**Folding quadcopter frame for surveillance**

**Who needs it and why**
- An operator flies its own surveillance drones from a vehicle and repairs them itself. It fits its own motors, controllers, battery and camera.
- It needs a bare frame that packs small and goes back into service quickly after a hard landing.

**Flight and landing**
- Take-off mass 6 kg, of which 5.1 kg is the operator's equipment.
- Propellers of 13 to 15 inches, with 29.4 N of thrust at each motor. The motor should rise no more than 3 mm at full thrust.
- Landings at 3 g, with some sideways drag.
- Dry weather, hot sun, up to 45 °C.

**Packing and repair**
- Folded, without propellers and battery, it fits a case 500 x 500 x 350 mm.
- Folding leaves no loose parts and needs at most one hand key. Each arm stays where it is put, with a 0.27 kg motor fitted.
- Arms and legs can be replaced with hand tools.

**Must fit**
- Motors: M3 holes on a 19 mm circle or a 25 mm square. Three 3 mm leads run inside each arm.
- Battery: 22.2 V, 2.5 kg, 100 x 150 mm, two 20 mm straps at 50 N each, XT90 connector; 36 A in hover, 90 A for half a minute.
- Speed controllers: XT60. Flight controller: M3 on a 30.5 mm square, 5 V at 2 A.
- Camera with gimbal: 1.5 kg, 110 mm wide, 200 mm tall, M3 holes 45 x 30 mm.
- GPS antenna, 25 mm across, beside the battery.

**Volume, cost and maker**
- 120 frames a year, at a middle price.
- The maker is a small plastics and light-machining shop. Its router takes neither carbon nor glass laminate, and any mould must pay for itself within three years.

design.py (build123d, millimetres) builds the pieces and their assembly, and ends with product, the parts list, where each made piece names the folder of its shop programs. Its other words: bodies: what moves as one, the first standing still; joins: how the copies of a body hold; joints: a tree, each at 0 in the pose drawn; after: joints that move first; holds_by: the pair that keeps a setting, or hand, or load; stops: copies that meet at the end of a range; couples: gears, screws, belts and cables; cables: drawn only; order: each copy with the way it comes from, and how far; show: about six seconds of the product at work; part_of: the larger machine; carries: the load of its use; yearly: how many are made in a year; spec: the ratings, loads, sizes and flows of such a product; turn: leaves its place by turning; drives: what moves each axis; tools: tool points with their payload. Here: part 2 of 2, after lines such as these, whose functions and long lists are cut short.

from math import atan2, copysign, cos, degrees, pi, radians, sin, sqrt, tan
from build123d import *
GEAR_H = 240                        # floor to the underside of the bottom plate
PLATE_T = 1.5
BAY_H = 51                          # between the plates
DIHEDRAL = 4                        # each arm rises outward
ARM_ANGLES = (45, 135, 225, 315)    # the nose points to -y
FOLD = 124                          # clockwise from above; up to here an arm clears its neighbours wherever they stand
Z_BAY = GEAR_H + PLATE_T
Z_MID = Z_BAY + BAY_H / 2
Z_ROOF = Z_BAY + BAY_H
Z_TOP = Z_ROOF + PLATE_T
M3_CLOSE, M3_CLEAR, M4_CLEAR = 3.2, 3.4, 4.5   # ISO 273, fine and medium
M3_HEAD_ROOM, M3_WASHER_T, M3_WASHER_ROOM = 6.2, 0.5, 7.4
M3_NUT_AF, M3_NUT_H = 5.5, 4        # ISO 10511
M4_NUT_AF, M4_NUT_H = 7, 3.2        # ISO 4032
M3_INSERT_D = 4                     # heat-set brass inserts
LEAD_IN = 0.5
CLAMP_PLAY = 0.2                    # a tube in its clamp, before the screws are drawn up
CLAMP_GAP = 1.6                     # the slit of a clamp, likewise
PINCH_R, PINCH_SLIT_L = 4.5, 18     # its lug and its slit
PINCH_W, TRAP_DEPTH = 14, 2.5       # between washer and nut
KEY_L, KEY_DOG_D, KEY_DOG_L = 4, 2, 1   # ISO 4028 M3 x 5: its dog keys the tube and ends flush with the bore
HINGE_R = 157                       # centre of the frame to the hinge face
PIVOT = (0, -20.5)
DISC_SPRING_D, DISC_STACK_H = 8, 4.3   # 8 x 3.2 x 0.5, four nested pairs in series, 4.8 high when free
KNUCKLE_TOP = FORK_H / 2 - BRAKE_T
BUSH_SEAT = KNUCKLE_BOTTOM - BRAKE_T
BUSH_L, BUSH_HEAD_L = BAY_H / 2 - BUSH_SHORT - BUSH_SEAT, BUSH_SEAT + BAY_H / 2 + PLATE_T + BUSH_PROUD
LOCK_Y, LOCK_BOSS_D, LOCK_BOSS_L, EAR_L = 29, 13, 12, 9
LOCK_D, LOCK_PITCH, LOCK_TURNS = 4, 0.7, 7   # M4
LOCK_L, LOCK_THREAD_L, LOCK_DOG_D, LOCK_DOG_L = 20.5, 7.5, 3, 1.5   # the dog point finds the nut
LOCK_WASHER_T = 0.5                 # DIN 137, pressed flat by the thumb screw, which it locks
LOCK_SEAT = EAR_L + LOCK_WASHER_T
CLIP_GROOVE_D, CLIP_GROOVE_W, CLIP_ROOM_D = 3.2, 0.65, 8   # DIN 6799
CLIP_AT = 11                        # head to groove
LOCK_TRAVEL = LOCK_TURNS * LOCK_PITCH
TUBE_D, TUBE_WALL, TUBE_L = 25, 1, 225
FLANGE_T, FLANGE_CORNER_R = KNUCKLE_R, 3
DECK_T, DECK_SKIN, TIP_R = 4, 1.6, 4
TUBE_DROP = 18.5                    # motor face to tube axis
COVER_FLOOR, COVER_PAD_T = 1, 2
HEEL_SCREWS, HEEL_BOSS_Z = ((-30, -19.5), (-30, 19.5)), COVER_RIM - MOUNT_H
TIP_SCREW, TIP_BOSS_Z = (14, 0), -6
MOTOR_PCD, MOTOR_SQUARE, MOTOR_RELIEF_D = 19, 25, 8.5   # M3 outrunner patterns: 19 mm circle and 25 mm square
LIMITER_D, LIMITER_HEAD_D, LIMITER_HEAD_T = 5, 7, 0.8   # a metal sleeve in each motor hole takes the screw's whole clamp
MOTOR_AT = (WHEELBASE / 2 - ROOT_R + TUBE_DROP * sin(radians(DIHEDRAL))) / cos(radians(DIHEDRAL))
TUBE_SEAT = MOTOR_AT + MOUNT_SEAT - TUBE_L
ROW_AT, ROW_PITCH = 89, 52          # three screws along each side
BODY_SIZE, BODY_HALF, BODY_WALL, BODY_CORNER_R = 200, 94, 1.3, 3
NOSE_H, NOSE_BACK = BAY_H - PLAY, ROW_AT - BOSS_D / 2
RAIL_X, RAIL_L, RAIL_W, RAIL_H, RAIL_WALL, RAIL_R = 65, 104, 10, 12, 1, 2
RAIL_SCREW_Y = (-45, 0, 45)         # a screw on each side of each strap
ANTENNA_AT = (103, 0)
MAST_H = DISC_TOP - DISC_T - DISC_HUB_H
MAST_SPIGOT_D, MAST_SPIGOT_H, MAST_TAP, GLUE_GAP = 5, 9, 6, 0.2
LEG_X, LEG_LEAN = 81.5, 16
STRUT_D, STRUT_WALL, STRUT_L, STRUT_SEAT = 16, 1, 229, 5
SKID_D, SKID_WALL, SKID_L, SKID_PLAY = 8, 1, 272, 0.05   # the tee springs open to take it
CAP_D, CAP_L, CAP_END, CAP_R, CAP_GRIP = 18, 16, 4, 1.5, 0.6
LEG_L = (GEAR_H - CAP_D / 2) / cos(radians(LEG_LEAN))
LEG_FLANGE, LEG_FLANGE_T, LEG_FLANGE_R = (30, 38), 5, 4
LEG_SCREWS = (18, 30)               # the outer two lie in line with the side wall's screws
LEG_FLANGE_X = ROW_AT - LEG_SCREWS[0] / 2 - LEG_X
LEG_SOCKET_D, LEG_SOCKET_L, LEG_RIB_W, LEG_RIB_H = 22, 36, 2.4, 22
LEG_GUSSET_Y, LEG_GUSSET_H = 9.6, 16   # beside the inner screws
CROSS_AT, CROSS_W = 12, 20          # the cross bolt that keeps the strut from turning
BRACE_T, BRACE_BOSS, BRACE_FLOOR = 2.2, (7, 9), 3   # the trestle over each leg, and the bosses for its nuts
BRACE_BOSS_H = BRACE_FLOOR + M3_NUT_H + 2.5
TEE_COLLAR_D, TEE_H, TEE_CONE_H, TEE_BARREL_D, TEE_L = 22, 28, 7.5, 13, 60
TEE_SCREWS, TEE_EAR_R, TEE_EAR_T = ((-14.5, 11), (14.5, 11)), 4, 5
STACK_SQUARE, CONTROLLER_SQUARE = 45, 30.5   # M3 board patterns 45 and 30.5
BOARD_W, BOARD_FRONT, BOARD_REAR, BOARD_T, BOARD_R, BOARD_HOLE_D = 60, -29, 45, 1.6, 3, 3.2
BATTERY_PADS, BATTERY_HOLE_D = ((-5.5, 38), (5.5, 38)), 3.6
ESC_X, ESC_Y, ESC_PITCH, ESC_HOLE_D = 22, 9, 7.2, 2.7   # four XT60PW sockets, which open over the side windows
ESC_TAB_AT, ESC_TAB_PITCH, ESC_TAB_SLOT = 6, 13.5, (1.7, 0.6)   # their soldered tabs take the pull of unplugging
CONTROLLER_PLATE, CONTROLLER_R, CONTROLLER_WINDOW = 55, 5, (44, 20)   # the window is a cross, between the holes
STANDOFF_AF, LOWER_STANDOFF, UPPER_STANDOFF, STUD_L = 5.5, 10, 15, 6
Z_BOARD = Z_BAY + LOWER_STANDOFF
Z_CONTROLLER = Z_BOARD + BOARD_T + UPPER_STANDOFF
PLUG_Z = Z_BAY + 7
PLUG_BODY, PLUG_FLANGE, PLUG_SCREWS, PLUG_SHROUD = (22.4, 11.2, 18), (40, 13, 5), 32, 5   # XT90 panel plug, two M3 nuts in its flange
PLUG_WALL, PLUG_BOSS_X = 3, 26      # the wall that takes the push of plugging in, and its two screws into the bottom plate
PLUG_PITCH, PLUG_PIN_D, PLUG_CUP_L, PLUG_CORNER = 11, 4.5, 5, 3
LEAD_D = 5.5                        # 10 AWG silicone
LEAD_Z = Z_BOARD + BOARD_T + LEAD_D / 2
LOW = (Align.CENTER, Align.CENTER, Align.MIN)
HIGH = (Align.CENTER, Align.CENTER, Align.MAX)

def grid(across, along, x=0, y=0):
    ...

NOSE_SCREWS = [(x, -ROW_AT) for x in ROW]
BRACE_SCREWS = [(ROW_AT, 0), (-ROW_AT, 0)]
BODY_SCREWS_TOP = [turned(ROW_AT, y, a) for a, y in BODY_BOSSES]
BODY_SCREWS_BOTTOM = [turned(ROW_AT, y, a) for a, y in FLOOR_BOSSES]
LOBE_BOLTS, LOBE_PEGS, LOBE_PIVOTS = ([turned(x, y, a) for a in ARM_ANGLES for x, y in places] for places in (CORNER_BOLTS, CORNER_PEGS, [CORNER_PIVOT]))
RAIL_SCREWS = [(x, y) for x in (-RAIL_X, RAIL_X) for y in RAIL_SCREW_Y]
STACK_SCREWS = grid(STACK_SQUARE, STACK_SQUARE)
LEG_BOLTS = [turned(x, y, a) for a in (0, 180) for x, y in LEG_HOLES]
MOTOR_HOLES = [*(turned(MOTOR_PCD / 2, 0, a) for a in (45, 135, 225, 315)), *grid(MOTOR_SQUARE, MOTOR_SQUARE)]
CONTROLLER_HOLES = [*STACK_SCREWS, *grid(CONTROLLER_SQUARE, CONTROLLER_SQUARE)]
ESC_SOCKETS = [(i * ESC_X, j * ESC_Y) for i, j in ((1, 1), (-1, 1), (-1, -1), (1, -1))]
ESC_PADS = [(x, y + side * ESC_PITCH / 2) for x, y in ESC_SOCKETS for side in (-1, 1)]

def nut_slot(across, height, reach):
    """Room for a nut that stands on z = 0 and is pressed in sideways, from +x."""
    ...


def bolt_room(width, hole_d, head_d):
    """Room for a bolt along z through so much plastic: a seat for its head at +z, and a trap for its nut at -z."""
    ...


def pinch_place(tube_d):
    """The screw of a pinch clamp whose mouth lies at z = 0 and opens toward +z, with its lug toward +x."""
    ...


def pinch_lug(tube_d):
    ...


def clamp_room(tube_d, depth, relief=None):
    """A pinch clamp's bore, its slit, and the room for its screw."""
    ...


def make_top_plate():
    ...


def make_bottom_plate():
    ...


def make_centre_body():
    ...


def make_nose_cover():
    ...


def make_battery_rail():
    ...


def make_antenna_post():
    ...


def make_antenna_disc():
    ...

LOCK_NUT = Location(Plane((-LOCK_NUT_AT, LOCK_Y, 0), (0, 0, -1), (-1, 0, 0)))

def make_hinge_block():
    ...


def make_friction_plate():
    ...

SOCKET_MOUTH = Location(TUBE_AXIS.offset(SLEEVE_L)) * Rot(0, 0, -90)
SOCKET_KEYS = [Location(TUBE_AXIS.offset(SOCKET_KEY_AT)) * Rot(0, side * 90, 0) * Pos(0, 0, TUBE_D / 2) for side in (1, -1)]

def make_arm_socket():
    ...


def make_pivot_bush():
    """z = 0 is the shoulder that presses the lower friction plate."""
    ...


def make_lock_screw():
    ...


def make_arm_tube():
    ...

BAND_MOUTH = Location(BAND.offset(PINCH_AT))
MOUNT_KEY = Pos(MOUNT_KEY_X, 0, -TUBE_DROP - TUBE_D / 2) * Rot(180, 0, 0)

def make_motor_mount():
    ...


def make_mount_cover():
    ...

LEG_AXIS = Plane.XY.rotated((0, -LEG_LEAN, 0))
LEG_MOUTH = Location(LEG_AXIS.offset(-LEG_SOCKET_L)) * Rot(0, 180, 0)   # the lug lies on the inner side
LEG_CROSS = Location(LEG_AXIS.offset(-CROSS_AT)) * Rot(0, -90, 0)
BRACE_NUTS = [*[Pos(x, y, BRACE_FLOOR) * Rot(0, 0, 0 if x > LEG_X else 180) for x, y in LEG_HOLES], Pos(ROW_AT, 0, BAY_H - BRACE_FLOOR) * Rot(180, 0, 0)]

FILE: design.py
def make_leg_brace():
    """A trestle from a leg's four bolts to the top plate, so that both plates take the leg's moment and the body's wall none"""
    (length, width), half, y = BRACE_BOSS, BRACE_T / 2, LEG_SCREWS[1] / 2
    inner, outer, slot = ROW_AT - LEG_SCREWS[0] - length / 2, ROW_AT + length / 2, nut_slot(M3_NUT_AF, M3_NUT_H, length)
    with BuildPart() as brace:
        # Two webs that lean together
        with BuildSketch(Plane.YZ.offset(inner)):
            Polygon((y - half, 0), (y + half, 0), (y + half, BRACE_BOSS_H), (width / 2, BAY_H - BRACE_BOSS_H), (width / 2 - BRACE_T, BAY_H - BRACE_BOSS_H), (y - half, BRACE_BOSS_H), align=None)
        extrude(amount=outer - inner)
        # A boss for each nut, which runs out into its web
        for x in (inner, outer - length):
            with BuildSketch(Plane.YZ.offset(x)):
                Polygon((y - width / 2, 0), (y + width / 2, 0), (y + width / 2, BRACE_BOSS_H - 1), (y - width / 4, BRACE_BOSS_H + width / 2 + 1), (y - width / 2, BRACE_BOSS_H), align=None)
            extrude(amount=length)
        with Locations((outer, 0, BAY_H)):
            Box(outer - inner, width / 2, BRACE_BOSS_H, align=(Align.MAX, Align.MIN, Align.MAX))
        with BuildSketch(Plane.XZ):
            Polygon((inner, 0), (outer, 0), (outer, BAY_H), (outer - length - 1, BAY_H), (inner, BRACE_BOSS_H + width / 2), align=None)
        extrude(amount=-LEG_SCREWS[1], mode=Mode.INTERSECT)
        mirror(about=Plane.XZ)
        with Locations(*BRACE_NUTS):
            add(slot, mode=Mode.SUBTRACT)
            with Locations((0, 0, -BRACE_FLOOR)):
                Cylinder(M3_CLEAR / 2, BRACE_BOSS_H + 0.5, align=LOW, mode=Mode.SUBTRACT)
    return brace.part


def make_leg_socket():
    lug, seat, cross = pinch_lug(STRUT_D), clamp_room(STRUT_D, LEG_SOCKET_L - STRUT_SEAT), bolt_room(CROSS_W, M3_CLOSE, M3_HEAD_ROOM)
    with BuildPart() as socket:
        with Locations(LEG_AXIS):
            Cylinder(LEG_SOCKET_D / 2, LEG_SOCKET_L, align=HIGH)
        # Ribs fore and aft, and gussets on the inner side
        with BuildSketch(Plane.YZ):
            Polygon((-LEG_FLANGE[1] / 2, 0), (-STRUT_D / 2, -LEG_RIB_H), (STRUT_D / 2, -LEG_RIB_H), (LEG_FLANGE[1] / 2, 0), align=None)
        extrude(amount=LEG_RIB_W / 2, both=True)
        for side in (1, -1):
            with BuildSketch(Plane.XZ.offset(side * LEG_GUSSET_Y)):
                edge = LEG_FLANGE_X - LEG_FLANGE[0] / 2
                Polygon((edge, -LEG_FLANGE_T), (0, -LEG_GUSSET_H), (0, -LEG_FLANGE_T), align=None)
            extrude(amount=LEG_RIB_W / 2, both=True)
        with BuildSketch():
            with Locations((LEG_FLANGE_X, 0)):
                RectangleRounded(*LEG_FLANGE, LEG_FLANGE_R)
        extrude(amount=-LEG_FLANGE_T)
        split(bisect_by=Plane.XY, keep=Keep.BOTTOM)
        # Cross bolt and pinch clamp
        with Locations(LEG_CROSS):
            Cylinder(PINCH_R, CROSS_W / 2 + TRAP_DEPTH, align=HIGH)
            add(cross, mode=Mode.SUBTRACT)
        with Locations(LEG_MOUTH):
            add(lug)
            add(seat, mode=Mode.SUBTRACT)
            Hole(STRUT_D / 2 - 2)
        with Locations(*grid(*LEG_SCREWS, x=LEG_FLANGE_X)):
            Hole(M3_CLEAR / 2, LEG_FLANGE_T)
    return socket.part


STRUT_HOLE = STRUT_L + STRUT_SEAT - CROSS_AT


def make_leg_strut():
    with BuildPart() as strut:
        Cylinder(STRUT_D / 2, STRUT_L, align=LOW)
        Hole(STRUT_D / 2 - STRUT_WALL)
        with Locations(Plane.YZ), Locations((0, STRUT_HOLE)):
            Hole(M3_CLOSE / 2)
    return strut.part


def make_skid():
    with BuildPart() as skid:
        Cylinder(SKID_D / 2, SKID_L)
        Hole(SKID_D / 2 - SKID_WALL)
    return skid.part


def make_skid_tee():
    strut_end, (screw_y, screw_z) = LEG_L - STRUT_SEAT - STRUT_L, TEE_SCREWS[1]
    with BuildPart() as tee:
        with BuildSketch(Plane.XZ):
            Circle(TEE_BARREL_D / 2)
        extrude(amount=TEE_L / 2, both=True)
        with Locations((0, 0, TEE_CONE_H)):
            Cylinder(TEE_COLLAR_D / 2, TEE_H - TEE_CONE_H, align=LOW)
            Cone(TEE_BARREL_D / 2 - 0.5, TEE_COLLAR_D / 2, TEE_CONE_H, align=HIGH)
        with BuildSketch(Plane.YZ) as ears:
            Rectangle(2 * (screw_y + TEE_EAR_R), screw_z + TEE_EAR_R, align=(Align.CENTER, Align.MIN))
            fillet(ears.vertices().group_by(Axis.Y)[-1], TEE_EAR_R)
        extrude(amount=TEE_EAR_T, both=True)
        with Locations((0, 0, TEE_H)):
            CounterSinkHole((STRUT_D + CLAMP_PLAY) / 2, STRUT_D / 2 + LEAD_IN, TEE_H - strut_end, 90)
        with Locations(Plane.XZ.offset(TEE_L / 2)):
            CounterSinkHole((SKID_D + SKID_PLAY) / 2, SKID_D / 2 + LEAD_IN, TEE_L, 90)
        with Locations(Plane.YZ), Locations(*TEE_SCREWS):
            Hole(M3_CLEAR / 2)
        # One slit opens both bores; the barrel's underside is its hinge
        Box(CLAMP_GAP, TEE_L, TEE_H, align=LOW, mode=Mode.SUBTRACT)
    return tee.part


def make_skid_cap():
    with BuildPart() as cap:
        Cylinder(CAP_D / 2, CAP_L, align=LOW)
        fillet(cap.edges().filter_by(GeomType.CIRCLE), CAP_R)
        with Locations((0, 0, CAP_L)):
            CounterSinkHole((SKID_D - CAP_GRIP) / 2, SKID_D / 2 + LEAD_IN, CAP_L - CAP_END, 90)
    return cap.part


# ================================================================ electrics
def make_power_board():
    with BuildPart() as board:
        with BuildSketch():
            with Locations((0, BOARD_FRONT)):
                RectangleRounded(BOARD_W, BOARD_REAR - BOARD_FRONT, BOARD_R, align=(Align.CENTER, Align.MIN))
        extrude(amount=BOARD_T)
        for places, d in ((STACK_SCREWS, BOARD_HOLE_D), (BATTERY_PADS, BATTERY_HOLE_D), (ESC_PADS, ESC_HOLE_D)):
            with Locations(*places):
                Hole(d / 2)
        with BuildSketch():
            with Locations(*[(x + copysign(ESC_TAB_AT, x), y) for x, y in ESC_SOCKETS]), GridLocations(0, ESC_TAB_PITCH, 1, 2):
                SlotOverall(*ESC_TAB_SLOT)
        extrude(amount=BOARD_T, mode=Mode.SUBTRACT)
    return board.part


def make_controller_plate():
    with BuildPart() as plate:
        with BuildSketch() as outline:
            RectangleRounded(CONTROLLER_PLATE, CONTROLLER_PLATE, CONTROLLER_R)
            for angle in (0, 90):
                RectangleRounded(*CONTROLLER_WINDOW, CONTROLLER_R, rotation=angle, mode=Mode.SUBTRACT)
            fillet(outline.vertices().sort_by_distance((0, 0, 0))[:4], CONTROLLER_R)
        extrude(amount=PLATE_T)
        with Locations(*CONTROLLER_HOLES):
            Hole(M3_CLEAR / 2)
    return plate.part


# ================================================================ bought parts
def make_battery_plug():
    """XT90 male panel plug; z = 0 is the face of its flange that bears on the panel, and it opens toward +z."""
    width, height, length = PLUG_BODY
    with BuildPart() as plug:
        with BuildSketch():
            RectangleRounded(*PLUG_FLANGE[:2], 3)
            with GridLocations(PLUG_SCREWS, 0, 2, 1):
                Circle(3 / 2, mode=Mode.SUBTRACT)   # M3
        extrude(amount=-PLUG_FLANGE[2])
        with BuildSketch(Plane.XY.offset(PLUG_SHROUD)) as housing:
            Rectangle(width, height)
            chamfer(housing.vertices(), PLUG_CORNER)
        extrude(amount=-length)
        with BuildSketch(Plane.XY.offset(PLUG_SHROUD)) as mouth:
            Rectangle(width - 2.4, height - 2.4)
            chamfer(mouth.vertices().group_by(Axis.X)[0], PLUG_CORNER - 1)
            chamfer(mouth.vertices().group_by(Axis.X)[-1], PLUG_CORNER)   # the key, on the minus side
            with GridLocations(PLUG_PITCH, 0, 2, 1):
                Circle(PLUG_PIN_D / 2, mode=Mode.SUBTRACT)
        extrude(amount=-10, mode=Mode.SUBTRACT)
        with Locations((0, 0, PLUG_SHROUD - length)), GridLocations(PLUG_PITCH, 0, 2, 1):
            Cylinder(3, PLUG_CUP_L, align=HIGH)
    return plug.part


def make_standoff(length, stud=0):
    with BuildPart() as standoff:
        with BuildSketch():
            RegularPolygon(STANDOFF_AF / 2, 6, major_radius=False)
        extrude(amount=length)
        with Locations((0, 0, length)):
            Cylinder(3 / 2, STUD_L if stud else length, align=HIGH, mode=Mode.SUBTRACT)
        if stud:
            Cylinder(3 / 2, stud, align=HIGH)
    return standoff.part


def make_cap_screw(length):
    """ISO 4762 M3"""
    with BuildPart() as screw:
        Cylinder(5.5 / 2, 3, align=LOW)
        Cylinder(3 / 2, length, align=HIGH)
        chamfer([screw.edges().sort_by(Axis.Z)[i] for i in (0, -1)], 0.3)
        with BuildSketch(Plane.XY.offset(3)):
            RegularPolygon(2.5 / 2, 6, major_radius=False)
        extrude(amount=-1.6, mode=Mode.SUBTRACT)
    return screw.part


def make_button_screw(length):
    """ISO 7380 M3"""
    with BuildPart() as screw:
        with BuildSketch(Plane.XZ):
            with BuildLine():
                Polyline((1.3, 1.65), (0, 1.65), (0, -length), (1.2, -length), (1.5, 0.3 - length), (1.5, 0), (2.85, 0), (2.85, 0.3))
                RadiusArc((2.85, 0.3), (1.3, 1.65), -3)
            make_face()
        revolve(axis=Axis.Z)
        with BuildSketch(Plane.XY.offset(1.65)):
            RegularPolygon(2 / 2, 6, major_radius=False)
        extrude(amount=-1.1, mode=Mode.SUBTRACT)
    return screw.part


def make_locknut():
    """ISO 10511 M3"""
    with BuildPart() as nut:
        with BuildSketch():
            RegularPolygon(M3_NUT_AF / 2, 6, major_radius=False)
        extrude(amount=2.4)
        Cylinder(5.2 / 2, M3_NUT_H, align=LOW)
        chamfer(nut.edges().sort_by(Axis.Z)[-1], 0.4)
        Hole(3 / 2)
    return nut.part


def make_ring(outside, bore, height, align=LOW):
    with BuildPart() as ring:
        Cylinder(outside / 2, height, align=align)
        Hole(bore / 2)
    return ring.part


def make_lock_nut():
    """ISO 4032 M4"""
    with BuildPart() as nut:
        with BuildSketch():
            RegularPolygon(M4_NUT_AF / 2, 6, major_radius=False)
        extrude(amount=M4_NUT_H)
        Hole(LOCK_D / 2)
    return nut.part


def make_limiter():
    """Headed compression limiter; z = 0 is the face of its head that bears on the plastic."""
    with BuildPart() as limiter:
        Cylinder(LIMITER_D / 2, DECK_T, align=LOW)
        Cylinder(LIMITER_HEAD_D / 2, LIMITER_HEAD_T, align=HIGH)
        Hole(M3_CLOSE / 2)
    return limiter.part


def make_e_clip():
    with BuildPart() as clip:
        with BuildSketch():
            Circle(7 / 2)
            Circle(CLIP_GROOVE_D / 2, mode=Mode.SUBTRACT)
            Rectangle(7, 2.7, align=(Align.MIN, Align.CENTER), mode=Mode.SUBTRACT)
        extrude(amount=0.6)
    return clip.part


def make_key_screw():
    """ISO 4028 M3 x 5; z = 0 is the shoulder behind its dog point."""
    with BuildPart() as screw:
        Cylinder(3 / 2, KEY_L, align=LOW)
        Cylinder(KEY_DOG_D / 2, KEY_DOG_L, align=HIGH)
        with BuildSketch(Plane.XY.offset(KEY_L)):
            RegularPolygon(1.5 / 2, 6, major_radius=False)
        extrude(amount=-2, mode=Mode.SUBTRACT)
    return screw.part


# ================================================================ places
DOWN = Rot(180, 0, 0)
ALONG_X, ALONG_Y = Rot(0, 90, 0), Rot(-90, 0, 0)
CORNERS = [Rot(0, 0, a) * Pos(HINGE_R, 0, Z_MID) for a in ARM_ANGLES]
ARMS = [c * Pos(FLANGE_T, 0, 0) * Rot(0, -DIHEDRAL, 0) for c in CORNERS]
MOUNTS = [a * Pos(MOTOR_AT, 0, TUBE_DROP) for a in ARMS]
COVER_BOSSES = [*[Pos(x, y, HEEL_BOSS_Z) * DOWN for x, y in HEEL_SCREWS], Pos(*TIP_SCREW, TIP_BOSS_Z) * DOWN]
LOCKS = [c * Pos(LOCK_SEAT, LOCK_Y, 0) * ALONG_X for c in CORNERS]
SPRING_SEATS = [c * Pos(*PIVOT, BUSH_SEAT - BUSH_HEAD_L) * DOWN for c in CORNERS]
CLAMPS = [mouth * pinch_place(TUBE_D) for c, m in zip(CORNERS, MOUNTS) for mouth in (c * SOCKET_MOUTH, m * BAND_MOUTH)]
KEYS = [key for c, m in zip(CORNERS, MOUNTS) for key in (*(c * p for p in SOCKET_KEYS), m * MOUNT_KEY)]
BRACES = [Rot(0, 0, a) * Pos(0, 0, Z_BAY) for a in (0, 180)]
HIPS = [Rot(0, 0, a) * Pos(LEG_X, 0, GEAR_H) for a in (0, 180)]
LEGS = [h * Rot(0, -LEG_LEAN, 0) for h in HIPS]
FEET = [leg * Pos(0, 0, -LEG_L) for leg in LEGS]
PINCHES = [h * LEG_MOUTH * pinch_place(STRUT_D) for h in HIPS]
CROSSES = [h * LEG_CROSS for h in HIPS]
TEE_BOLTS = [f * Pos(0, y, z) * ALONG_X for f in FEET for y, z in TEE_SCREWS]
ON_WASHER = Pos(0, 0, M3_WASHER_T)
IN_TRAP = DOWN * Rot(0, 0, 30)
LEG_SEATS = [Pos(x, y, GEAR_H - LEG_FLANGE_T) * DOWN for x, y in LEG_BOLTS]
PINCH_HEAD, PINCH_NUT = Pos(0, 0, PINCH_W / 2), Pos(0, 0, -PINCH_W / 2) * IN_TRAP
TEE_SEATS = [[p * side * Pos(0, 0, TEE_EAR_T) for p in TEE_BOLTS] for side in (Rot(), DOWN)]   # of the heads, and of the nuts
PLUG = Pos(0, BODY_HALF - PLUG_WALL, PLUG_Z) * ALONG_Y
PLUG_BOLTS = [PLUG * Pos(way * PLUG_SCREWS / 2, 0) for way in (-1, 1)]
TOP_SCREWS, BOTTOM_SCREWS = [*BODY_SCREWS_TOP, *NOSE_SCREWS], [*BODY_SCREWS_BOTTOM, *NOSE_SCREWS]

if __name__ == "__main__":
    hinge_block, arm_socket, pivot_bush, lock_screw = make_hinge_block(), make_arm_socket(), make_pivot_bush(), make_lock_screw()
    arm_tube, motor_mount, mount_cover, friction_plate = make_arm_tube(), make_motor_mount(), make_mount_cover(), make_friction_plate()
    leg_brace, leg_socket, leg_strut = make_leg_brace(), make_leg_socket(), make_leg_strut()
    skid, skid_tee, skid_cap, rail = make_skid(), make_skid_tee(), make_skid_cap(), make_battery_rail()
    m3x6, m3x8, m3x10, m3x16, m3x20, m3x25 = (make_button_screw(length) for length in (6, 8, 10, 16, 20, 25))
    tee_screw, m3x65 = (make_cap_screw(length) for length in (16, 65))
    m3_nut, m3_washer, insert = make_locknut(), make_ring(7, M3_CLOSE, M3_WASHER_T), make_ring(M3_INSERT_D, 3, 4, HIGH)
    lock_nut, lock_washer, e_clip = make_lock_nut(), make_ring(9, 4.3, LOCK_WASHER_T), make_e_clip()
    key_screw, limiter = make_key_screw(), make_limiter()
    disc_stack = make_ring(DISC_SPRING_D, M3_CLOSE, DISC_STACK_H)
    lower_standoff, upper_standoff = make_standoff(LOWER_STANDOFF), make_standoff(UPPER_STANDOFF, STUD_L)

    assembly = Compound(children=[
        Pos(0, 0, GEAR_H) * make_bottom_plate(),  # Bottom plate-1
        Pos(0, 0, Z_ROOF) * make_top_plate(),  # Top plate-1
        Pos(0, 0, Z_BAY) * make_centre_body(),  # Centre body-1
        Pos(0, 0, Z_BAY + NOSE_H / 2) * make_nose_cover(),  # Nose cover-1
        *[Pos(x, y, Z_BAY + (NOSE_H if (x, y) in NOSE_SCREWS else BAY_H)) * insert for x, y in TOP_SCREWS],  # Upper insert
        *[Pos(x, y, Z_BAY) * DOWN * insert for x, y in BOTTOM_SCREWS],  # Lower insert
        *[Pos(x, y, Z_TOP) * m3x6 for x, y in TOP_SCREWS],  # Top screw
        *[Pos(x, y, GEAR_H) * DOWN * m3x6 for x, y in BOTTOM_SCREWS],  # Bottom screw
        *[Pos(x, 0, Z_TOP) * rail for x in (-RAIL_X, RAIL_X)],  # Battery rail
        *[Pos(x, y, Z_TOP) * DOWN * insert for x, y in RAIL_SCREWS],  # Rail insert
        *[Pos(x, y, Z_ROOF) * DOWN * m3x6 for x, y in RAIL_SCREWS],  # Rail screw
        Pos(*ANTENNA_AT, Z_TOP) * make_antenna_post(),  # Antenna post-1
        Pos(*ANTENNA_AT, Z_TOP + MAST_H) * make_antenna_disc(),  # Antenna disc-1
        Pos(*ANTENNA_AT, Z_ROOF) * DOWN * m3x6,  # Antenna screw-1
        *[c * hinge_block for c in CORNERS],  # Hinge block
        *[c * LOCK_NUT * lock_nut for c in CORNERS],  # Lock nut
        *[c * Pos(*PIVOT, BUSH_SEAT) * pivot_bush for c in CORNERS],  # Pivot bush
        *[c * Pos(*PIVOT, z) * friction_plate for c in CORNERS for z in (KNUCKLE_TOP, BUSH_SEAT)],  # Friction plate
        *[p * disc_stack for p in SPRING_SEATS],  # Pivot spring
        *[Pos(x, y, Z_TOP) * m3x65 for x, y in LOBE_PIVOTS],  # Pivot bolt
        *[p * Pos(0, 0, DISC_STACK_H) * m3_nut for p in SPRING_SEATS],  # Pivot nut
        *[Pos(x, y, Z_TOP) * m3x65 for x, y in LOBE_BOLTS],  # Block bolt
        *[Pos(x, y, GEAR_H) * DOWN * m3_nut for x, y in LOBE_BOLTS],  # Block nut
        *[c * arm_socket for c in CORNERS],  # Arm socket
        *[p * Pos(0, 0, -LOCK_WASHER_T) * lock_washer for p in LOCKS],  # Lock washer
        *[p * lock_screw for p in LOCKS],  # Lock screw
        *[p * Pos(0, 0, -CLIP_AT - 0.6) * e_clip for p in LOCKS],  # Lock clip
        *[a * Pos(TUBE_SEAT, 0, 0) * arm_tube for a in ARMS],  # Arm tube
        *[p * key_screw for p in KEYS],  # Key screw
        *[p * PINCH_HEAD * m3_washer for p in CLAMPS],  # Clamp washer
        *[p * PINCH_HEAD * ON_WASHER * m3x20 for p in CLAMPS],  # Clamp screw
        *[p * PINCH_NUT * m3_nut for p in CLAMPS],  # Clamp nut
        *[m * motor_mount for m in MOUNTS],  # Motor mount
        *[m * Pos(x, y, -DECK_T) * limiter for m in MOUNTS for x, y in MOTOR_HOLES],  # Motor sleeve
        *[m * mount_cover for m in MOUNTS],  # Mount cover
        *[m * p * insert for m in MOUNTS for p in COVER_BOSSES],  # Cover insert
        *[m * p * Pos(0, 0, COVER_PAD_T) * m3x6 for m in MOUNTS for p in COVER_BOSSES],  # Cover screw
        *[b * leg_brace for b in BRACES],  # Leg brace
        *[b * p * m3_nut for b in BRACES for p in BRACE_NUTS],  # Brace nut
        *[Pos(x, y, Z_TOP) * m3x10 for x, y in BRACE_SCREWS],  # Brace screw
        *[h * leg_socket for h in HIPS],  # Leg socket
        *[p * m3_washer for p in LEG_SEATS],  # Leg washer
        *[p * ON_WASHER * m3x16 for p in LEG_SEATS],  # Leg screw
        *[p * PINCH_HEAD * m3_washer for p in PINCHES],  # Pinch washer
        *[p * PINCH_HEAD * ON_WASHER * m3x20 for p in PINCHES],  # Pinch screw
        *[p * PINCH_NUT * m3_nut for p in PINCHES],  # Pinch nut
        *[p * Pos(0, 0, CROSS_W / 2) * m3x25 for p in CROSSES],  # Cross bolt
        *[p * Pos(0, 0, -CROSS_W / 2) * IN_TRAP * m3_nut for p in CROSSES],  # Cross nut
        *[leg * Pos(0, 0, -STRUT_SEAT - STRUT_L) * leg_strut for leg in LEGS],  # Leg strut
        *[f * ALONG_Y * skid for f in FEET],  # Skid
        *[f * skid_tee for f in FEET],  # Skid tee
        *[p * m3_washer for side in TEE_SEATS for p in side],  # Tee washer
        *[p * ON_WASHER * tee_screw for p in TEE_SEATS[0]],  # Tee screw
        *[p * ON_WASHER * m3_nut for p in TEE_SEATS[1]],  # Tee nut
        *[f * Rot(0, 0, a) * Pos(0, -SKID_L / 2 - CAP_END, 0) * ALONG_Y * skid_cap for f in FEET for a in (0, 180)],  # Skid cap
        *[Pos(x, y, Z_BAY) * lower_standoff for x, y in STACK_SCREWS],  # Lower standoff
        *[Pos(x, y, GEAR_H) * DOWN * m3x6 for x, y in STACK_SCREWS],  # Stack screw
        Pos(0, 0, Z_BOARD) * make_power_board(),  # Power board-1
        *[Pos(x, y, Z_BOARD + BOARD_T) * upper_standoff for x, y in STACK_SCREWS],  # Upper standoff
        Pos(0, 0, Z_CONTROLLER) * make_controller_plate(),  # Controller plate-1
        *[Pos(x, y, Z_CONTROLLER + PLATE_T) * m3x6 for x, y in STACK_SCREWS],  # Controller screw
        PLUG * make_battery_plug(),  # Battery plug-1
        *[p * Pos(0, 0, PLUG_WALL) * m3x8 for p in PLUG_BOLTS],  # Plug screw
    ])


# ================================================================ product
def point(place, x=0, y=0, z=0):
    return [round(v, 4) for v in (place * Pos(x, y, z)).position]


def way(place, x=0, y=0, z=0):
    return [round(v, 6) for v in (place * Pos(x, y, z)).position - place.position]


def copies(name, count, group=0):
    """The names of one group of so many copies."""
    return [f"{name}-{group * count + i + 1}" for i in range(count)]

def put(names, side=None, travel=20):
    names = [names] if isinstance(names, str) else names
    return {"put": names, "from": side, "travel": travel} if side else {"put": names}


UP, BELOW, FRONT, REAR = [0, 0, 1], [0, 0, -1], [0, -1, 0], [0, 1, 0]


def clamp_steps(name, n, place):
    """Nut, washer and screw of a pinch clamp."""
    return [put(f"{name} washer-{n}", way(place, z=1)), put(f"{name} screw-{n}", way(place, z=1), 30), put(f"{name} nut-{n}", way(place, z=-1))]


def block_steps(k):
    n, corner = k + 1, CORNERS[k]
    return [
        {"group": f"block {n}", "steps": [
            put(f"Hinge block-{n}"),
            {"put": [f"Lock nut-{n}"], "path": [way(corner, z=-LOCK_BOSS_D), way(corner, y=LOCK_BOSS_D)]},
            put(copies("Friction plate", 2, k), way(corner, x=1))]},
        put(f"@block {n}", UP, 60)]


def arm_steps(k):
    """One arm is built on the bench, with hinge and motor face on a jig while its clamps are drawn up; then it goes into its fork."""
    n, corner, arm = k + 1, CORNERS[k], ARMS[k]
    keys = [put(name, way(place, z=1)) for name, place in zip(copies("Key screw", 3, k), KEYS[3 * k:])]
    return [
        {"group": f"mount {n}", "steps": [
            put(f"Motor mount-{n}"), put(copies("Motor sleeve", len(MOTOR_HOLES), k), way(arm, z=-1), 35), put(copies("Cover insert", 3, k), way(arm, z=-1), 35)]},
        {"group": f"arm {n}", "steps": [
            put(f"Arm socket-{n}"),
            put(f"Lock washer-{n}", way(corner, x=1), 45),
            put(f"Lock screw-{n}", way(corner, x=1), 45),
            put(f"Lock clip-{n}", way(corner, z=1), 30),
            put(f"Arm tube-{n}", way(arm, x=1), 40),
            put(f"@mount {n}", way(arm, x=1), 50),
            *keys,
            *[step for i in (2 * k, 2 * k + 1) for step in clamp_steps("Clamp", i + 1, CLAMPS[i])],
            put(f"Mount cover-{n}", way(arm, z=-1), 35),
            put(copies("Cover screw", 3, k), way(arm, z=-1), 35)]},
        put(f"@arm {n}", way(corner, x=1)),
        put(f"Pivot bush-{n}", BELOW, 55),
        put(f"Pivot bolt-{n}", UP, 70),
        put(f"Pivot spring-{n}", BELOW),
        put(f"Pivot nut-{n}", BELOW)]


def brace_steps(k):
    n = k + 1
    nuts = [put(name, way(BRACES[k] * place, x=1), 10) for name, place in zip(copies("Brace nut", len(BRACE_NUTS), k), BRACE_NUTS)]
    return [
        {"group": f"brace {n}", "steps": [put(f"Leg brace-{n}"), *nuts]},
        put(f"@brace {n}", UP),
        put(f"Leg socket-{n}", BELOW),
        put(copies("Leg washer", 4, k), BELOW),
        put(copies("Leg screw", 4, k), BELOW)]


def leg_steps(k):
    n, leg = k + 1, LEGS[k]
    return [
        {"group": f"leg {n}", "steps": [
            put(f"Skid tee-{n}"),
            put(f"Skid-{n}", way(leg, y=-1), 170),
            put(f"Leg strut-{n}", way(leg, z=1), 30),
            put(copies("Tee washer", 2, k), way(leg, x=1)),
            put(copies("Tee screw", 2, k), way(leg, x=1)),
            put(copies("Tee washer", 2, k + 2), way(leg, x=-1)),
            put(copies("Tee nut", 2, k), way(leg, x=-1)),
            *[put(cap, way(leg, y=y)) for cap, y in zip(copies("Skid cap", 2, k), (-1, 1))]]},
        put(f"@leg {n}", way(leg, z=-1), 40),
        put(f"Cross bolt-{n}", way(CROSSES[k], z=1), 30),
        put(f"Cross nut-{n}", way(CROSSES[k], z=-1)),
        *clamp_steps("Pinch", n, PINCHES[k])]


def thread(male, d, z0, z1, pitch=0.5, x=0):
    return {"male": male, "d": d, "pitch": pitch, "from": [x, 0, z0], "to": [x, 0, z1]}


def made(folder, material, finish, **more):
    return {"folder": folder, "material": material, "finish": finish, **more}


def bought(name, finish, *pieces):
    return {piece: {"bought": name, "finish": finish} for piece in pieces}


def carbon_tube(d, wall, length):
    """Stock tube, ordered cut to length, with any cross holes drilled in one jig. Its cut edges are broken and sealed with epoxy, as carbon conducts and chafes leads."""
    return {"bought": f"roll-wrapped 3K twill carbon tube {d} x {d - 2 * wall}, {length} long", "material": "carbon fibre epoxy", "finish": CARBON,
            "grams": round(CARBON_DENSITY * pi * (d - wall) * wall * length / 1000, 1)}


CARBON_DENSITY = 1.5   # g/cm3
LAMINATE = "phenolic laminate"
LINING = "phenolic laminate"     # friction plates: carbon would grind the nylon knuckle and corrode the aluminium bush
CARBON, MATT, ANODISED, STEEL = "#232427 plastic", "#2c2e32 plastic", "black anodised aluminium", "stainless steel"
FOUR = range(1, 5)
UPPER_INSERTS, LOWER_INSERTS = copies("Upper insert", len(TOP_SCREWS)), copies("Lower insert", len(BOTTOM_SCREWS))
TOP_HEADS, BOTTOM_HEADS = copies("Top screw", len(TOP_SCREWS)), copies("Bottom screw", len(BOTTOM_SCREWS))   # the last three of each hold the nose
ARM_SMALL_PARTS = {"Key screw": 3, "Clamp washer": 2, "Clamp screw": 2, "Clamp nut": 2, "Motor sleeve": len(MOTOR_HOLES), "Cover insert": 3, "Cover screw": 3}
UNLOCKED = 360 * LOCK_TURNS
THRUST = 29.4   # N at each motor: twice the share of 6 kg at take-off
LANDING = 88    # N on each leg: 6 kg at 3 g
STRAP_PULL = 100   # N on each rail, from two tight straps

product = {
    "name": "Folding quadcopter frame",
    "yearly": 120,
    "pieces": {
        "Top plate": made("top_plate", LAMINATE, CARBON),
        "Bottom plate": made("bottom_plate", LAMINATE, CARBON),
        "Controller plate": made("controller_plate", LAMINATE, CARBON),
        "Centre body": made("centre_body", "ABS", MATT),
        "Nose cover": made("nose_cover", "PA12", "#566072 plastic"),
        "Battery rail": made("battery_rail", "PA12", MATT),
        "Antenna post": made("antenna_post", "aluminium 6061-T6", ANODISED, threads=[thread(False, 3, 0, MAST_TAP)]),
        "Antenna disc": made("antenna_disc", "PA12", MATT),
        "Hinge block": made("hinge_block", "PA12", MATT),
        "Arm socket": made("arm_socket", "PA12", MATT),
        "Friction plate": made("friction_plate", LINING, CARBON),
        "Pivot bush": made("pivot_bush", "aluminium 7075-T6", "aluminium"),
        "Lock screw": made("lock_screw", "aluminium 7075-T6", ANODISED, threads=[thread(True, LOCK_D, LOCK_DOG_L - LOCK_L, LOCK_THREAD_L - LOCK_L, LOCK_PITCH)]),
        "Arm tube": carbon_tube(TUBE_D, TUBE_WALL, TUBE_L),
        "Motor mount": made("motor_mount", "PA12", MATT),
        "Mount cover": made("mount_cover", "PA12", MATT),
        "Leg brace": made("leg_brace", "PA12", MATT),
        "Leg socket": made("leg_socket", "PA12", MATT),
        "Leg strut": carbon_tube(STRUT_D, STRUT_WALL, STRUT_L),
        "Skid": carbon_tube(SKID_D, SKID_WALL, SKID_L),
        "Skid tee": made("skid_tee", "PA12", MATT),
        "Skid cap": made("skid_cap", "rubber EPDM", "black rubber"),
        "Power board": made("power_board", "FR4", "green plastic"),
        # Screws that have no locknut carry a nylon locking patch
        **bought("ISO7380 M3x6", STEEL, "Top screw", "Bottom screw", "Rail screw", "Antenna screw", "Cover screw", "Stack screw", "Controller screw"),
        **bought("ISO7380 M3x8", STEEL, "Plug screw"),
        **bought("ISO7380 M3x10", STEEL, "Brace screw"),
        **bought("ISO7380 M3x16", STEEL, "Leg screw"),
        **bought("ISO7380 M3x20", STEEL, "Clamp screw", "Pinch screw"),
        **bought("ISO7380 M3x25", STEEL, "Cross bolt"),
        **bought("ISO4762 M3x16", STEEL, "Tee screw"),
        **bought("ISO4762 M3x65", STEEL, "Block bolt", "Pivot bolt"),
        **bought("ISO10511 M3", STEEL, "Block nut", "Pivot nut", "Clamp nut", "Brace nut", "Pinch nut", "Cross nut", "Tee nut"),
        **bought("ISO7089 M3", STEEL, "Leg washer", "Clamp washer", "Pinch washer", "Tee washer"),
        **bought("INSERT M3x4", "brass", "Upper insert", "Lower insert", "Rail insert", "Cover insert"),
        **bought("ISO4032 M4", STEEL, "Lock nut"),
        **bought("DIN137 M4", STEEL, "Lock washer"),
        **bought("DIN6799 3.2", STEEL, "Lock clip"),
        "Key screw": {"bought": "dog point set screw ISO 4028 M3 x 5", "material": "stainless steel 304", "finish": STEEL, "threads": [thread(True, 3, KEY_L, 0, -0.5)]},
        "Motor sleeve": {"bought": f"headed, knurled aluminium compression limiter for M3, {LIMITER_D} x {DECK_T}", "material": "aluminium 6061-T6", "finish": ANODISED},
        "Pivot spring": {"bought": f"disc spring stack, 8 discs {DISC_SPRING_D} x {M3_CLOSE} x 0.5 in nested pairs, free 4.8, 560 N at {DISC_STACK_H}",
                         "material": "stainless spring steel 301", "finish": STEEL},
        "Lower standoff": {"bought": "aluminium standoff M3 x 10, female-female", "material": "aluminium 6061-T6", "finish": ANODISED, "threads": [thread(False, 3, 0, LOWER_STANDOFF)]},
        "Upper standoff": {"bought": "aluminium standoff M3 x 15, male-female", "material": "aluminium 6061-T6", "finish": ANODISED,
                           "threads": [thread(True, 3, 0, -STUD_L), thread(False, 3, UPPER_STANDOFF, UPPER_STANDOFF - STUD_L)]},
        "Battery plug": {"bought": "XT90 male panel plug with brass M3 nuts, 45 A steady, 90 A peak", "material": "PA6", "finish": "yellow plastic", "grams": 9,   # its pins and nuts are brass
                         "threads": [thread(False, 3, 0, -PLUG_FLANGE[2], x=side * PLUG_SCREWS / 2) for side in (-1, 1)]},
    },
    "bodies": {
        "frame": ["Bottom plate-1"],
        **{f"arm {n}": [*(f"{piece}-{n}" for piece in ("Arm socket", "Lock washer", "Arm tube", "Motor mount", "Mount cover")),
                        *(name for piece, count in ARM_SMALL_PARTS.items() for name in copies(piece, count, n - 1))] for n in FOUR},
        **{f"lock screw {n}": [f"Lock screw-{n}", f"Lock clip-{n}"] for n in FOUR},
    },
    "joins": [
        # The inserts and motor sleeves are knurled, and melted in
        *[[name, "Centre body-1", "press"] for name in UPPER_INSERTS[:-3] + LOWER_INSERTS[:-3]],
        *[[name, "Nose cover-1", "press"] for name in UPPER_INSERTS[-3:] + LOWER_INSERTS[-3:]],
        *[[name, f"Battery rail-{k + 1}", "press"] for k in range(2) for name in copies("Rail insert", len(RAIL_SCREW_Y), k)],
        *[[name, f"Motor mount-{n}", "press"] for n in FOUR for name in copies("Cover insert", 3, n - 1) + copies("Motor sleeve", len(MOTOR_HOLES), n - 1)],
        # Nuts in their slots
        *[[f"Lock nut-{n}", f"Hinge block-{n}", "snap"] for n in FOUR],
        *[[name, f"Leg brace-{k + 1}", "press"] for k in range(2) for name in copies("Brace nut", len(BRACE_NUTS), k)],
        # Clip and tube of each arm
        *[[f"Lock clip-{n}", f"Lock screw-{n}", "snap"] for n in FOUR],
        *[[f"{end}-{n}", f"Arm tube-{n}", "clamp"] for n in FOUR for end in ("Arm socket", "Motor mount")],
        # Legs and antenna mount
        *[[f"Leg socket-{n}", f"Leg strut-{n}", "clamp"] for n in (1, 2)],
        *[[f"Skid tee-{n}", f"{tube}-{n}", "clamp"] for n in (1, 2) for tube in ("Leg strut", "Skid")],
        *[[cap, f"Skid-{n}", "press"] for n in (1, 2) for cap in copies("Skid cap", 2, n - 1)],
        ["Antenna disc-1", "Antenna post-1", "glue"],
    ],
    "joints": [
        *[{"name": f"fold {n}", "type": "hinge", "on": "frame", "moves": f"arm {n}", "at": point(c, *PIVOT), "axis": BELOW, "range": [0, FOLD],
           "after": {f"lock {n}.turn": UNLOCKED}, "holds_by": [f"Friction plate-{2 * n}", f"Arm socket-{n}"]} for n, c in zip(FOUR, CORNERS)],
        # A lock screw runs in the block's nut; once it is out of that, it turns and slides freely in the socket's ear
        *[{"name": f"lock {n}", "type": "turn-slide", "on": f"arm {n}", "moves": f"lock screw {n}", "at": point(p), "axis": way(p, z=1),
           "range": {"slide": [0, LOCK_TRAVEL], "turn": [0, UNLOCKED]}} for n, p in zip(FOUR, LOCKS)],
    ],
    "couples": [{"follows": f"lock {n}.slide", "drive": f"lock {n}.turn", "ratio": LOCK_PITCH / 360, "between": [f"Lock nut-{n}", f"Lock screw-{n}"]} for n in FOUR],
    "stops": [
        *[{"joint": f"fold {n}", "at": end, "between": [f"Arm socket-{n}", f"Hinge block-{n}"]} for n in FOUR for end in (0, FOLD)],
        *[{"joint": f"lock {n}.slide", "at": 0, "between": [f"Lock screw-{n}", f"Lock washer-{n}"]} for n in FOUR],
        *[{"joint": f"lock {n}.slide", "at": LOCK_TRAVEL, "between": [f"Lock clip-{n}", f"Arm socket-{n}"]} for n in FOUR],
    ],
    # Battery rail: 3 to 6 lithium cells, 25.2 V at most, from the XT90 plug by two 10 AWG leads to the power board's J1. Hovering at 6 kg draws 36 A,
    # within the plug's steady 45 A; full throttle draws 90 A, its peak, for half a minute at most.
    # Motor outputs: XT60 sockets J2 to J5, one for each arm, 30 A steady and 60 A peak, for the buyer's speed controllers. They are plugged through the
    # bottom plate's side windows; plug and leads pass block, socket, tube and mount, and a fold draws 45 mm of slack from the bay.
    # 5 V rail: 2 A from the board's fused converter at J6, which faces the nose, with the battery's voltage divided by 11, for the buyer's flight controller.
    # As on any multicopter the motor outputs have no fuse. The frame has no cell, motor, sensor or stop button; pulling the battery plug cuts every rail.
    "cables": [{"d": LEAD_D, "finish": finish, "through": [
        ["frame", point(PLUG, x, 0, PLUG_SHROUD - PLUG_BODY[2] - PLUG_CUP_L), FRONT],
        ["frame", [x, BOARD_REAR + 1, LEAD_Z], FRONT],
        ["frame", [x, y, LEAD_Z], FRONT]]} for (x, y), finish in zip(BATTERY_PADS, ("red rubber", "black rubber"))],
    "order": [
        put("Bottom plate-1"),
        # Everything in the bay goes in from above, before the top plate
        put(copies("Lower standoff", 4), UP),
        put(copies("Stack screw", 4), BELOW),
        *[step for k in range(2) for step in brace_steps(k)],
        put(["Power board-1", "Battery plug-1"], UP),   # together, joined by their soldered leads
        put(copies("Upper standoff", 4), UP),
        {"group": "centre body", "steps": [put("Centre body-1"), put(UPPER_INSERTS[:-3], UP), put(LOWER_INSERTS[:-3], BELOW)]},
        put("@centre body", UP, 60),   # its notch comes down over the plug
        put(BOTTOM_HEADS[:-3], BELOW),
        put(copies("Plug screw", 2), REAR),
        put("Controller plate-1", UP),
        put(copies("Controller screw", 4), UP),
        *[step for k in range(4) for step in block_steps(k)],
        {"group": "nose", "steps": [put("Nose cover-1"), put(UPPER_INSERTS[-3:], UP), put(LOWER_INSERTS[-3:], BELOW)]},
        put("@nose", FRONT, 40),
        put(BOTTOM_HEADS[-3:], BELOW),
        *[{"group": f"rail {k + 1}", "steps": [put(f"Battery rail-{k + 1}"), put(copies("Rail insert", len(RAIL_SCREW_Y), k), BELOW)]} for k in range(2)],
        {"group": "lid", "steps": [
            put("Top plate-1"), put("@rail 1", UP), put("@rail 2", UP), put(copies("Rail screw", len(RAIL_SCREWS)), BELOW),
            put("Antenna post-1", UP), put("Antenna screw-1", BELOW)]},
        put("@lid", UP, 40),
        put(copies("Block bolt", len(LOBE_BOLTS)), UP, 70),
        put(copies("Block nut", len(LOBE_BOLTS)), BELOW),   # drawn tight once the pivot bushes are in
        put(TOP_HEADS, UP),
        put(copies("Brace screw", 2), UP),
        put("Antenna disc-1", UP),   # a ball-ended key still reaches the screw under its edge
        # Each arm goes into its fork from outside, and comes out again by its pivot's nut
        *[step for k in range(4) for step in arm_steps(k)],
        *[step for k in range(2) for step in leg_steps(k)],
    ],
    "show": [
        {"move": {f"lock {n}.turn": UNLOCKED for n in FOUR}, "seconds": 1},
        {"move": {f"fold {n}": FOLD for n in FOUR}, "seconds": 2},
        {"move": {f"fold {n}": 0 for n in FOUR}, "seconds": 2},
        {"move": {f"lock {n}.turn": 0 for n in FOUR}, "seconds": 1},
    ],
    "part_of": "quadcopter",
    "drives": [],   # the buyer adds motors, propellers, controllers and battery; folds and locks are worked by hand
    "tools": [{"on": "Bottom plate-1", "at": [0, 0, GEAR_H], "payload_kg": 5.1}],
    "carries": [{"on": ["Top plate-1"], "newtons": 25}, {"on": ["Bottom plate-1"], "newtons": 15}, {"on": copies("Motor mount", 4), "newtons": 10.5}],   # battery, camera, motors
    "spec": {
        "grams": 980, "volts": 22.2,
        "mates": [["Motor mount-1", f"holes {MOTOR_SQUARE}"], ["Motor mount-1", f"PCD {MOTOR_PCD}"], ["Controller plate-1", f"holes {CONTROLLER_SQUARE}"]],
        "loads": [{"on": "Motor mount-1", "newtons": THRUST, "way": UP, "at": point(MOUNTS[0])},   # all four arms are alike, as are both legs and both rails
                  {"on": "Skid tee-1", "newtons": LANDING, "way": UP, "at": point(FEET[0])},
                  {"on": "Battery rail-1", "newtons": STRAP_PULL, "way": UP}],
    },
}
